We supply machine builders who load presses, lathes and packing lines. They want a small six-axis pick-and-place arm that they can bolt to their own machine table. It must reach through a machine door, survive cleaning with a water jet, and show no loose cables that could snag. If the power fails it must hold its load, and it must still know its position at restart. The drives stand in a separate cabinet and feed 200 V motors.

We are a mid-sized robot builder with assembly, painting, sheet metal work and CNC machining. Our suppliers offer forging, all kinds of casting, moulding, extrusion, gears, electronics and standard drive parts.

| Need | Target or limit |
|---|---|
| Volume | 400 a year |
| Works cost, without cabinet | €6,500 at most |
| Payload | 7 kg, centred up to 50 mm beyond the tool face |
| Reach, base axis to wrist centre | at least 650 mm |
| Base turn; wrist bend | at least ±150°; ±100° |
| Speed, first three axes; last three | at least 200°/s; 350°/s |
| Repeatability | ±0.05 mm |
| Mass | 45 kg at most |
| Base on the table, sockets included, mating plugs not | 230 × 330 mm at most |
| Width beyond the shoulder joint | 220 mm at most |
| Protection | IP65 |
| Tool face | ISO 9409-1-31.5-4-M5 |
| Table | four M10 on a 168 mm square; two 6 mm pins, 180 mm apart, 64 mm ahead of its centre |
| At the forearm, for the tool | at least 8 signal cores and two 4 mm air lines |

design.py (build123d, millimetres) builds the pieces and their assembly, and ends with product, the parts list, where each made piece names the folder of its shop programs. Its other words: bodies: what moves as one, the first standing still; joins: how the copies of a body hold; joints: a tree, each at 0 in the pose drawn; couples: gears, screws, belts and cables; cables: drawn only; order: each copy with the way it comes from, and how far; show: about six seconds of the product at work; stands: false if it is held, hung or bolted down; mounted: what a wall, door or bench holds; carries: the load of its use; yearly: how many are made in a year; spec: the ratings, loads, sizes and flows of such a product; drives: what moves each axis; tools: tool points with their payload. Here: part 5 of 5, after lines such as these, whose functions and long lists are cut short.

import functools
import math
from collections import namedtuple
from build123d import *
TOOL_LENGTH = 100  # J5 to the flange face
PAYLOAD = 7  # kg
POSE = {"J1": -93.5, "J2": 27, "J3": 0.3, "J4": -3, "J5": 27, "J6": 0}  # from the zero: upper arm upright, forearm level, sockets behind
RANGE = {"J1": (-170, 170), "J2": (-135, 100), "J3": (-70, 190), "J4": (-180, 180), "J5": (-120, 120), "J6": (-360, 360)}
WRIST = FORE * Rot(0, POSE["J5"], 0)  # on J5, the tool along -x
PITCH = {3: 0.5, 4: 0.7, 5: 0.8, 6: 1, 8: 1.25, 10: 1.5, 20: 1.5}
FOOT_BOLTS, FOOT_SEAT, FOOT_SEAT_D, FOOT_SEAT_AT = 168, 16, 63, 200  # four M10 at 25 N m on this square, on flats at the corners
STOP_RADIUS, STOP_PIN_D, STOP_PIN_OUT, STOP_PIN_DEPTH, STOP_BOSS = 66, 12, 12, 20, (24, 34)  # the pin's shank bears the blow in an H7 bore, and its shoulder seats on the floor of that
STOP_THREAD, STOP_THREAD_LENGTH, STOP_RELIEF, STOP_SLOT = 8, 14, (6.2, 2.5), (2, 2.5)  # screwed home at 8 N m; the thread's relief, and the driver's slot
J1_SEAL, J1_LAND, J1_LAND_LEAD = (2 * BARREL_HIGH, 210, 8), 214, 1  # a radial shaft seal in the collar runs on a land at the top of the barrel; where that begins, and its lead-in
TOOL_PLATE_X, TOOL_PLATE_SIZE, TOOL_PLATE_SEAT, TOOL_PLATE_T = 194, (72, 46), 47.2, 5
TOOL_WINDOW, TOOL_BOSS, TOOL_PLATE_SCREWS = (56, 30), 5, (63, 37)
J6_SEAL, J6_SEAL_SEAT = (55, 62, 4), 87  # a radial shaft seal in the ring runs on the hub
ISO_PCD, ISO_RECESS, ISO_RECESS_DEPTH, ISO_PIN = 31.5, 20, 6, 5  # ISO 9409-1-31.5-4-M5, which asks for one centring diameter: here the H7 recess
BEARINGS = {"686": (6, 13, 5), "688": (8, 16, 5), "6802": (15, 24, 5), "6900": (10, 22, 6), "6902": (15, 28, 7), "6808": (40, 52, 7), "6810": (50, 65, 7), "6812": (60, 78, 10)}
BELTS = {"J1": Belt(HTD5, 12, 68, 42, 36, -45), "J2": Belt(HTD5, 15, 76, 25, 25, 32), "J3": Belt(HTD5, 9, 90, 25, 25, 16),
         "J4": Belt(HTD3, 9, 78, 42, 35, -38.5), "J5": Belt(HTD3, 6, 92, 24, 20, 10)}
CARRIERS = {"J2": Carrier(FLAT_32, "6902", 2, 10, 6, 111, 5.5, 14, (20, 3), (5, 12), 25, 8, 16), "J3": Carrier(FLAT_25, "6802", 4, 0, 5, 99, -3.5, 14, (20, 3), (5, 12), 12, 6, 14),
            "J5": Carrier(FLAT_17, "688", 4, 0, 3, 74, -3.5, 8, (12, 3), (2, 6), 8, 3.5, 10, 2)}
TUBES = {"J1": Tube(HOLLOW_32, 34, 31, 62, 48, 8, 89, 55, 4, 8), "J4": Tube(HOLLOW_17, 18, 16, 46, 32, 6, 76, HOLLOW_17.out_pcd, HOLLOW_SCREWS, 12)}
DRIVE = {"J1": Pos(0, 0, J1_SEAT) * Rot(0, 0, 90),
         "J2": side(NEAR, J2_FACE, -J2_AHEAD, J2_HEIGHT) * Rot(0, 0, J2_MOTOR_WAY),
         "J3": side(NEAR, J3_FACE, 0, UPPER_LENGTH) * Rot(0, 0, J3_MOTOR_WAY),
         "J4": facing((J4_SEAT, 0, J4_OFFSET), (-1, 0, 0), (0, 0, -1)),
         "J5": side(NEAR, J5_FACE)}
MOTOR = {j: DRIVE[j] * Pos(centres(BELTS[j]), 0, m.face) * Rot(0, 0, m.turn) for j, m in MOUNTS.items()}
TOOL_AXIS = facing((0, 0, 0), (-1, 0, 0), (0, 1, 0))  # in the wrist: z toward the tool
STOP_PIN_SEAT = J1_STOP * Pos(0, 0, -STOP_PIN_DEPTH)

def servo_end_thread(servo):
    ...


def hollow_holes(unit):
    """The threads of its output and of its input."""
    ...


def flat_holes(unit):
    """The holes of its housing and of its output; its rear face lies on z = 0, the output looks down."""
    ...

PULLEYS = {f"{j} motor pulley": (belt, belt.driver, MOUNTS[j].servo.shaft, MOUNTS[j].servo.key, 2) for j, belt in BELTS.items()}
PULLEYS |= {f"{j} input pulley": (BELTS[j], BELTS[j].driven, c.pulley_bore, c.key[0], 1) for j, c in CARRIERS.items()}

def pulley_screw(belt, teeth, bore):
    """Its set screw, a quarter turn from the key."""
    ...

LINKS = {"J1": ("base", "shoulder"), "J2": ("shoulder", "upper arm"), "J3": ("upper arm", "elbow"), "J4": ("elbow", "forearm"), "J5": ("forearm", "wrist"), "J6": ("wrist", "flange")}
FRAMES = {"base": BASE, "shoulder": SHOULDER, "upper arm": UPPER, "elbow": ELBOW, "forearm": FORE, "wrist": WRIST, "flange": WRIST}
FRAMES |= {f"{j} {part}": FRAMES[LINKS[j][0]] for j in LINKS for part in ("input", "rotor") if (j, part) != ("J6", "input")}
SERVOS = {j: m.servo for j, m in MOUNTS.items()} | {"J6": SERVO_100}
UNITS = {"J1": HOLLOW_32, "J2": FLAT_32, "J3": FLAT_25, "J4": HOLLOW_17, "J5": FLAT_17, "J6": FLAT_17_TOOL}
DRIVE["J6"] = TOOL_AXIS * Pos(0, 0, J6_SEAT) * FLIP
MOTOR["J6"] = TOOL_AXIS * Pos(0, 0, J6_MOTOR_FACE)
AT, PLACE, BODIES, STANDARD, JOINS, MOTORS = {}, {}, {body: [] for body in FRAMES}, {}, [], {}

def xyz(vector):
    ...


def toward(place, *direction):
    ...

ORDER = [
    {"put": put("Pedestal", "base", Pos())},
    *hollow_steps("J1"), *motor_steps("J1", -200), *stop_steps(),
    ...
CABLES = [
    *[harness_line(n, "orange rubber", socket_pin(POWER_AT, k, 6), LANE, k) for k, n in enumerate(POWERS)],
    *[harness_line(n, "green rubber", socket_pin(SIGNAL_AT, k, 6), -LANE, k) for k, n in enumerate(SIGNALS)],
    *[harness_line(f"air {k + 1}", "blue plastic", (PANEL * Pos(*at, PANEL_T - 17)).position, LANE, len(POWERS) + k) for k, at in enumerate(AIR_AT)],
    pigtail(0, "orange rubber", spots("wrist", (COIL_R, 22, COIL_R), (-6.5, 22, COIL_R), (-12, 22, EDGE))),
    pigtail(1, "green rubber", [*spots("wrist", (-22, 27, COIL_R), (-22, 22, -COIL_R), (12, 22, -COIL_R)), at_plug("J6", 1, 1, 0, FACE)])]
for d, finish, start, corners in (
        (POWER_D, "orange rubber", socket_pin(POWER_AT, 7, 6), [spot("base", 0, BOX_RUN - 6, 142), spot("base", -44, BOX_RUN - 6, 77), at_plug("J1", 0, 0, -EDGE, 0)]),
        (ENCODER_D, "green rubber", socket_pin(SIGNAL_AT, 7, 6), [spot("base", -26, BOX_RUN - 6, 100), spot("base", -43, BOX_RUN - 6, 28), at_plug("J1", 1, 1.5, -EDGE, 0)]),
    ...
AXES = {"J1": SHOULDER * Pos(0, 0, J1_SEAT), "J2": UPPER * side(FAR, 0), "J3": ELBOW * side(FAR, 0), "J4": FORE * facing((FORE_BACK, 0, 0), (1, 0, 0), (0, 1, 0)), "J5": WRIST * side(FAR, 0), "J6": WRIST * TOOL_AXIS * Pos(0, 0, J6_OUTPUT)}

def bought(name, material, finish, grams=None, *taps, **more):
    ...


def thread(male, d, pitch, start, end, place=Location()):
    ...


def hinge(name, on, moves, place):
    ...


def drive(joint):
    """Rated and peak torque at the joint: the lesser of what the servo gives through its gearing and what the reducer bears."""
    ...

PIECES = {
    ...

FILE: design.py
    **{"Shaft seal {}x{}x{}".format(*size): bought("radial shaft seal {} x {} x {}, NBR".format(*size), "rubber NBR", "black rubber", grams)
       for size, grams in [*[((c.pulley_bore, *c.seal), 1) for c in CARRIERS.values()], (J1_SEAL, 85), (J6_SEAL, 5)]},
    "V-ring seal": bought("V-ring axial shaft seal VA-65, NBR, for shafts of 63 to 68", "rubber NBR", "black rubber", 5),
    "Zero plug": bought("round rubber blanking plug for a 4 mm hole", "rubber", "black rubber", 0.1), "Port plug": bought("round rubber blanking plug for a 50 mm hole", "rubber", "black rubber", 7),
    "Battery pad": bought("self-adhesive foam pad 14 x 16 x 3", "foam", "black foam", 0.1),
    "Wrist cable tie": bought("nylon strap tie, 3.6 wide, closed round a 40 frame servo and its leads", "PA6", "black plastic", 1),
    "J6 power coupling": bought("in-line circular coupling, 10 across, 6 contacts, 250 V 3 A, keyed and screw locked, sockets on the supply side", "plastic", "black plastic", 6),
    "J6 encoder coupling": bought("in-line circular coupling, 9 across, 8 contacts and shield, 30 V 1 A, keyed and screw locked, pins on the supply side", "plastic", "black plastic", 5),
    "Cable tie": bought("nylon strap tie, 4.8 wide, closed round the bundle and a 10 x 3 tab", "PA6", "black plastic", 1.5),
    "Earth lug": bought("crimp ring terminal M5, for 1.5 mm2", "copper", "tin", 1),
    "Bumper": bought("block buffer 20 x 60 x 12 with moulded-in steel washers, for two M4: polyurethane rubber of 90 Shore A", "polyurethane rubber", "black rubber", 17),
    "Cover plug": bought("oval rubber blanking plug for a 17 x 12 hole", "rubber", "black rubber", 1.3),
    "Tool socket": bought("circular feed-through socket M20, 10 contacts, 30 V 2 A, IP67, with screw cap and rear plug", "brass", "nickel", 42, **thread(True, 20, 1.5, 0, -TOOL_PLATE_T - TOOL_BOSS)),
    "Air fitting": bought("push-in air fitting M5, for 4 mm tube, 10 bar", "brass", "nickel", 7.7, **thread(True, 5, 0.8, 0, -4)),
    "Air union": bought("push-in bulkhead union M12x1, for 4 mm tube, 10 bar", "brass", "nickel", 20, **thread(True, 12, 1, 0, -15)),
    "Air union nut": bought("bulkhead nut M12x1", "brass", "nickel", 2, **thread(False, 12, 1, 0, 4)),
    "Power socket": bought("heavy-duty bulkhead inlet, size 10B, with male insert: 42 pins and earth, 250 V 10 A, IP65 with its flange gasket", "aluminium", "grey paint", 160),
    "Signal socket": bought("circular flange socket, shell 17, 55 contacts, 50 V 3 A, IP67 with its flange gasket", "aluminium", "nickel", 35),
    "Battery pack": bought("encoder battery pack, two AA lithium thionyl chloride cells in parallel, each behind a diode, with protection fuse, 3.6 V 5.2 Ah, with lead and plug", "plastic", "blue plastic", 38)}
PIECES["J1 stop pin"] |= thread(True, STOP_THREAD, PITCH[STOP_THREAD], -STOP_RELIEF[1], -STOP_THREAD_LENGTH)
PIECES["Shoulder"] |= thread(False, STOP_THREAD, PITCH[STOP_THREAD], 0, STOP_PIN_DEPTH - STOP_BOSS[1], STOP_PIN_SEAT)
for name, (bore, outside, width) in BEARINGS.items():  # all with two rubber seals
    title = f"BEARING {name}" if bore < 30 else f"sealed thin-section ball bearing {name}-2RS, {bore} x {outside} x {width}"
    PIECES |= {f"Bearing {name} {ring_name} ring": {"bought": title} if bore < 30 else bought(title, "bearing steel", "ground steel") for ring_name in ("outer", "inner")}
for servo in set(SERVOS.values()):
    title = f"AC servo motor 200 V {servo.watts} W, {servo.torque} N m at 3000 rpm, {servo.rpm} rpm at most, {servo.frame} frame, with shaft seal, 24 V spring brake and 17-bit multi-turn encoder"
    PIECES |= {f"Servo {servo.watts} W {part}": bought(title, material, finish, share * servo.grams, *[servo_end_thread(servo)] * (part == "rotor")) for part, material, finish, share in
               (("stator", "steel", "black paint", 0.55), ("rotor", "steel", "bright steel", 0.2), ("brake", "steel", "dark grey paint", 0.2), ("encoder", "plastic", "black plastic", 0.05))}
for j, unit in UNITS.items():
    hollow = j in TUBES
    title = f"strain wave reducer, {'hollow-shaft' if hollow else 'flat'} unit with crossed-roller output bearing, size {unit.size}, {unit.ratio} to 1, {unit.rated} N m mean and {unit.peak} at peak" + (f", tilting moment {unit.tilt} N m" if unit.tilt else "")
    taps = [(), hollow_holes(unit)[:1], hollow_holes(unit)[1:]] if hollow else [flat_holes(unit)[:1], flat_holes(unit)[1:], ()]
    PIECES |= {f"{j} {part}": bought(title, "alloy steel", finish, grams, *tap) for part, finish, grams, tap in
               zip(("reducer housing", "reducer output", "reducer input" if hollow else "wave generator"), ("grey steel", "bright steel", "bright steel"), unit.grams, taps)}
for j, belt in BELTS.items():
    PIECES[f"{j} belt"] = bought(f"timing belt {belt.tooth.name}, {belt.width} wide, endless, {belt.teeth * belt.tooth.pitch} long, {belt.teeth} teeth", "rubber", "black rubber")

for name, (belt, teeth, bore, _, flanges) in PULLEYS.items():
    PIECES[name] = bought(f"timing pulley {belt.tooth.name}, {teeth} teeth, {belt.width} mm belt, bore {bore}, keyway, hubless, {'one flange' if flanges == 1 else 'two flanges'}", "aluminium 6061", "aluminium", None, pulley_screw(belt, teeth, bore))

# With J4 rolled more than a few degrees off level, the controller keeps J3 within -60 and 180, where the forearm's corners clear the fork
JOINTS = [hinge(j, *LINKS[j], AXES[j]) | {"range": [round(end - POSE[j], 1) for end in RANGE[j]]} for j in LINKS]
JOINTS += [hinge(f"{j} input", LINKS[j][0], f"{j} input", FRAMES[LINKS[j][0]] * DRIVE[j]) for j in BELTS]
JOINTS += [hinge(f"{j} rotor", LINKS[j][0], f"{j} rotor", FRAMES[LINKS[j][0]] * MOTOR[j]) for j in LINKS]
COUPLES = []
for j, unit in UNITS.items():
    follower = f"{j} input" if j in BELTS else f"{j} rotor"
    sense = round(Vector(toward(FRAMES[LINKS[j][0]] * MOTOR[j], 0, 0, 1)).dot(Vector(toward(AXES[j], 0, 0, 1))))
    COUPLES.append({"follows": follower, "drive": j, "ratio": -sense * unit.ratio, "between": [f"{j} {'reducer input' if j in TUBES else 'wave generator'}-1", f"{j} reducer output-1"], "unit": True})
    if j in BELTS:
        COUPLES.append({"follows": f"{j} rotor", "drive": follower, "between": [f"{j} motor pulley-1", f"{j} {'ring' if j in TUBES else 'input'} pulley-1"], "belt": f"{j} belt-1"})

product = {
    "name": "Six-axis handling arm, 7 kg",
    "yearly": 400,
    "pieces": PIECES,
    "bodies": BODIES,
    "joins": JOINS,
    "joints": JOINTS,
    "couples": COUPLES,
    "drives": [drive(j) for j in LINKS],
    "tools": [{"on": "Tool flange-1", "at": xyz((WRIST * TOOL_AXIS * Pos(0, 0, TOOL_LENGTH)).position), "payload_kg": PAYLOAD}],
    # The controller, six servo drives and the supplies stand in a cabinet of their own (single-phase 220 V, 3 kVA); its two cables end at the connector panel.
    # Motors, 200 V three-phase, each from its own drive through the power socket and its orange cable (thin-walled single cores in a sleeve), with an earth core:
    #   J1 4.4 A (13 A peak), J2 3.8 A (11.5 A), J3 2.6 A (8 A) on 0.75 mm2; J4, J5, J6 0.9 A (2.7 A) on 0.3 mm2. The contacts bear 10 A, so each phase of J1 and J2 takes two: 36 of 42 are used.
    #   The mains breaker, and each drive's current limit and overload trip, are in the cabinet.
    #   The J6 motor's two lines part in the forearm: power, earth and brake at a coupling of 6 contacts, the encoder at a smaller one of 8 and the other gender.
    # Brakes, 24 V, 2.2 A in all: each from its drive's brake output, on two more cores of the motor's cable. They close without power.
    # Encoders, 5 V, 0.1 A each: from each drive's feedback port through the signal socket and a green cable of three shielded pairs.
    # Encoder memory, 3.6 V, 0.3 mA in all: battery pack, red and black leads, battery board (diodes, 100 mA fuse), grey cable to the signal socket, and on in the third pair of each green cable.
    #   Of the signal socket's 55 contacts the encoders take 24, their shields 6, the tool 10, and the memory's six pairs 12, in which they are spliced.
    # Tool, 24 V, 2 A: ten cores from the cabinet's I/O through the signal socket to the tool socket. Air: two blue 4 mm tubes from the unions to the tool plate, 6 bar.
    # Earth: the yellow wire joins the power socket's earth contact to its lug on the panel's stud; each link is earthed through the core and flange of the servo that it carries.
    # The stop buttons on cabinet and pendant open both safe-torque-off channels of all six drives and the 24 V brake rail.
    "cables": CABLES,
    "order": ORDER,
    "show": [{"move": {"J2": -62, "J3": -25, "J5": -57}, "seconds": 1.2}, {"move": {"J2": -25, "J3": -20, "J5": -99}, "seconds": 0.7},
             {"move": {"J1": 175, "J4": 90, "J6": 180}, "seconds": 1.4}, {"move": {"J2": -92, "J3": 45, "J4": 3, "J5": -97, "J6": 360}, "seconds": 1.2},
             {"move": {"J1": 0, "J2": 0, "J3": 0, "J4": 0, "J5": 0, "J6": 0}, "seconds": 1.6}],
    "stands": False,
    "mounted": ["Pedestal-1", *[f"Foot bolt-{k + 1}" for k in range(4)]],
    "carries": [{"on": ["Tool flange-1"], "newtons": round(PAYLOAD * 9.81)}],
    # IP65: a shaft seal at the J1 collar, a V-ring at the J4 seam, a shaft seal at J6, the reducers' own seals and sealed far bearings in the three forks, and a gasket under every cover and plate.
    "spec": {"grams": 38500, "volts": 200, "ip": 65, "mates": [["Tool flange-1", f"PCD {ISO_PCD}"], ["Pedestal-1", f"holes {FOOT_BOLTS}"]]},
}
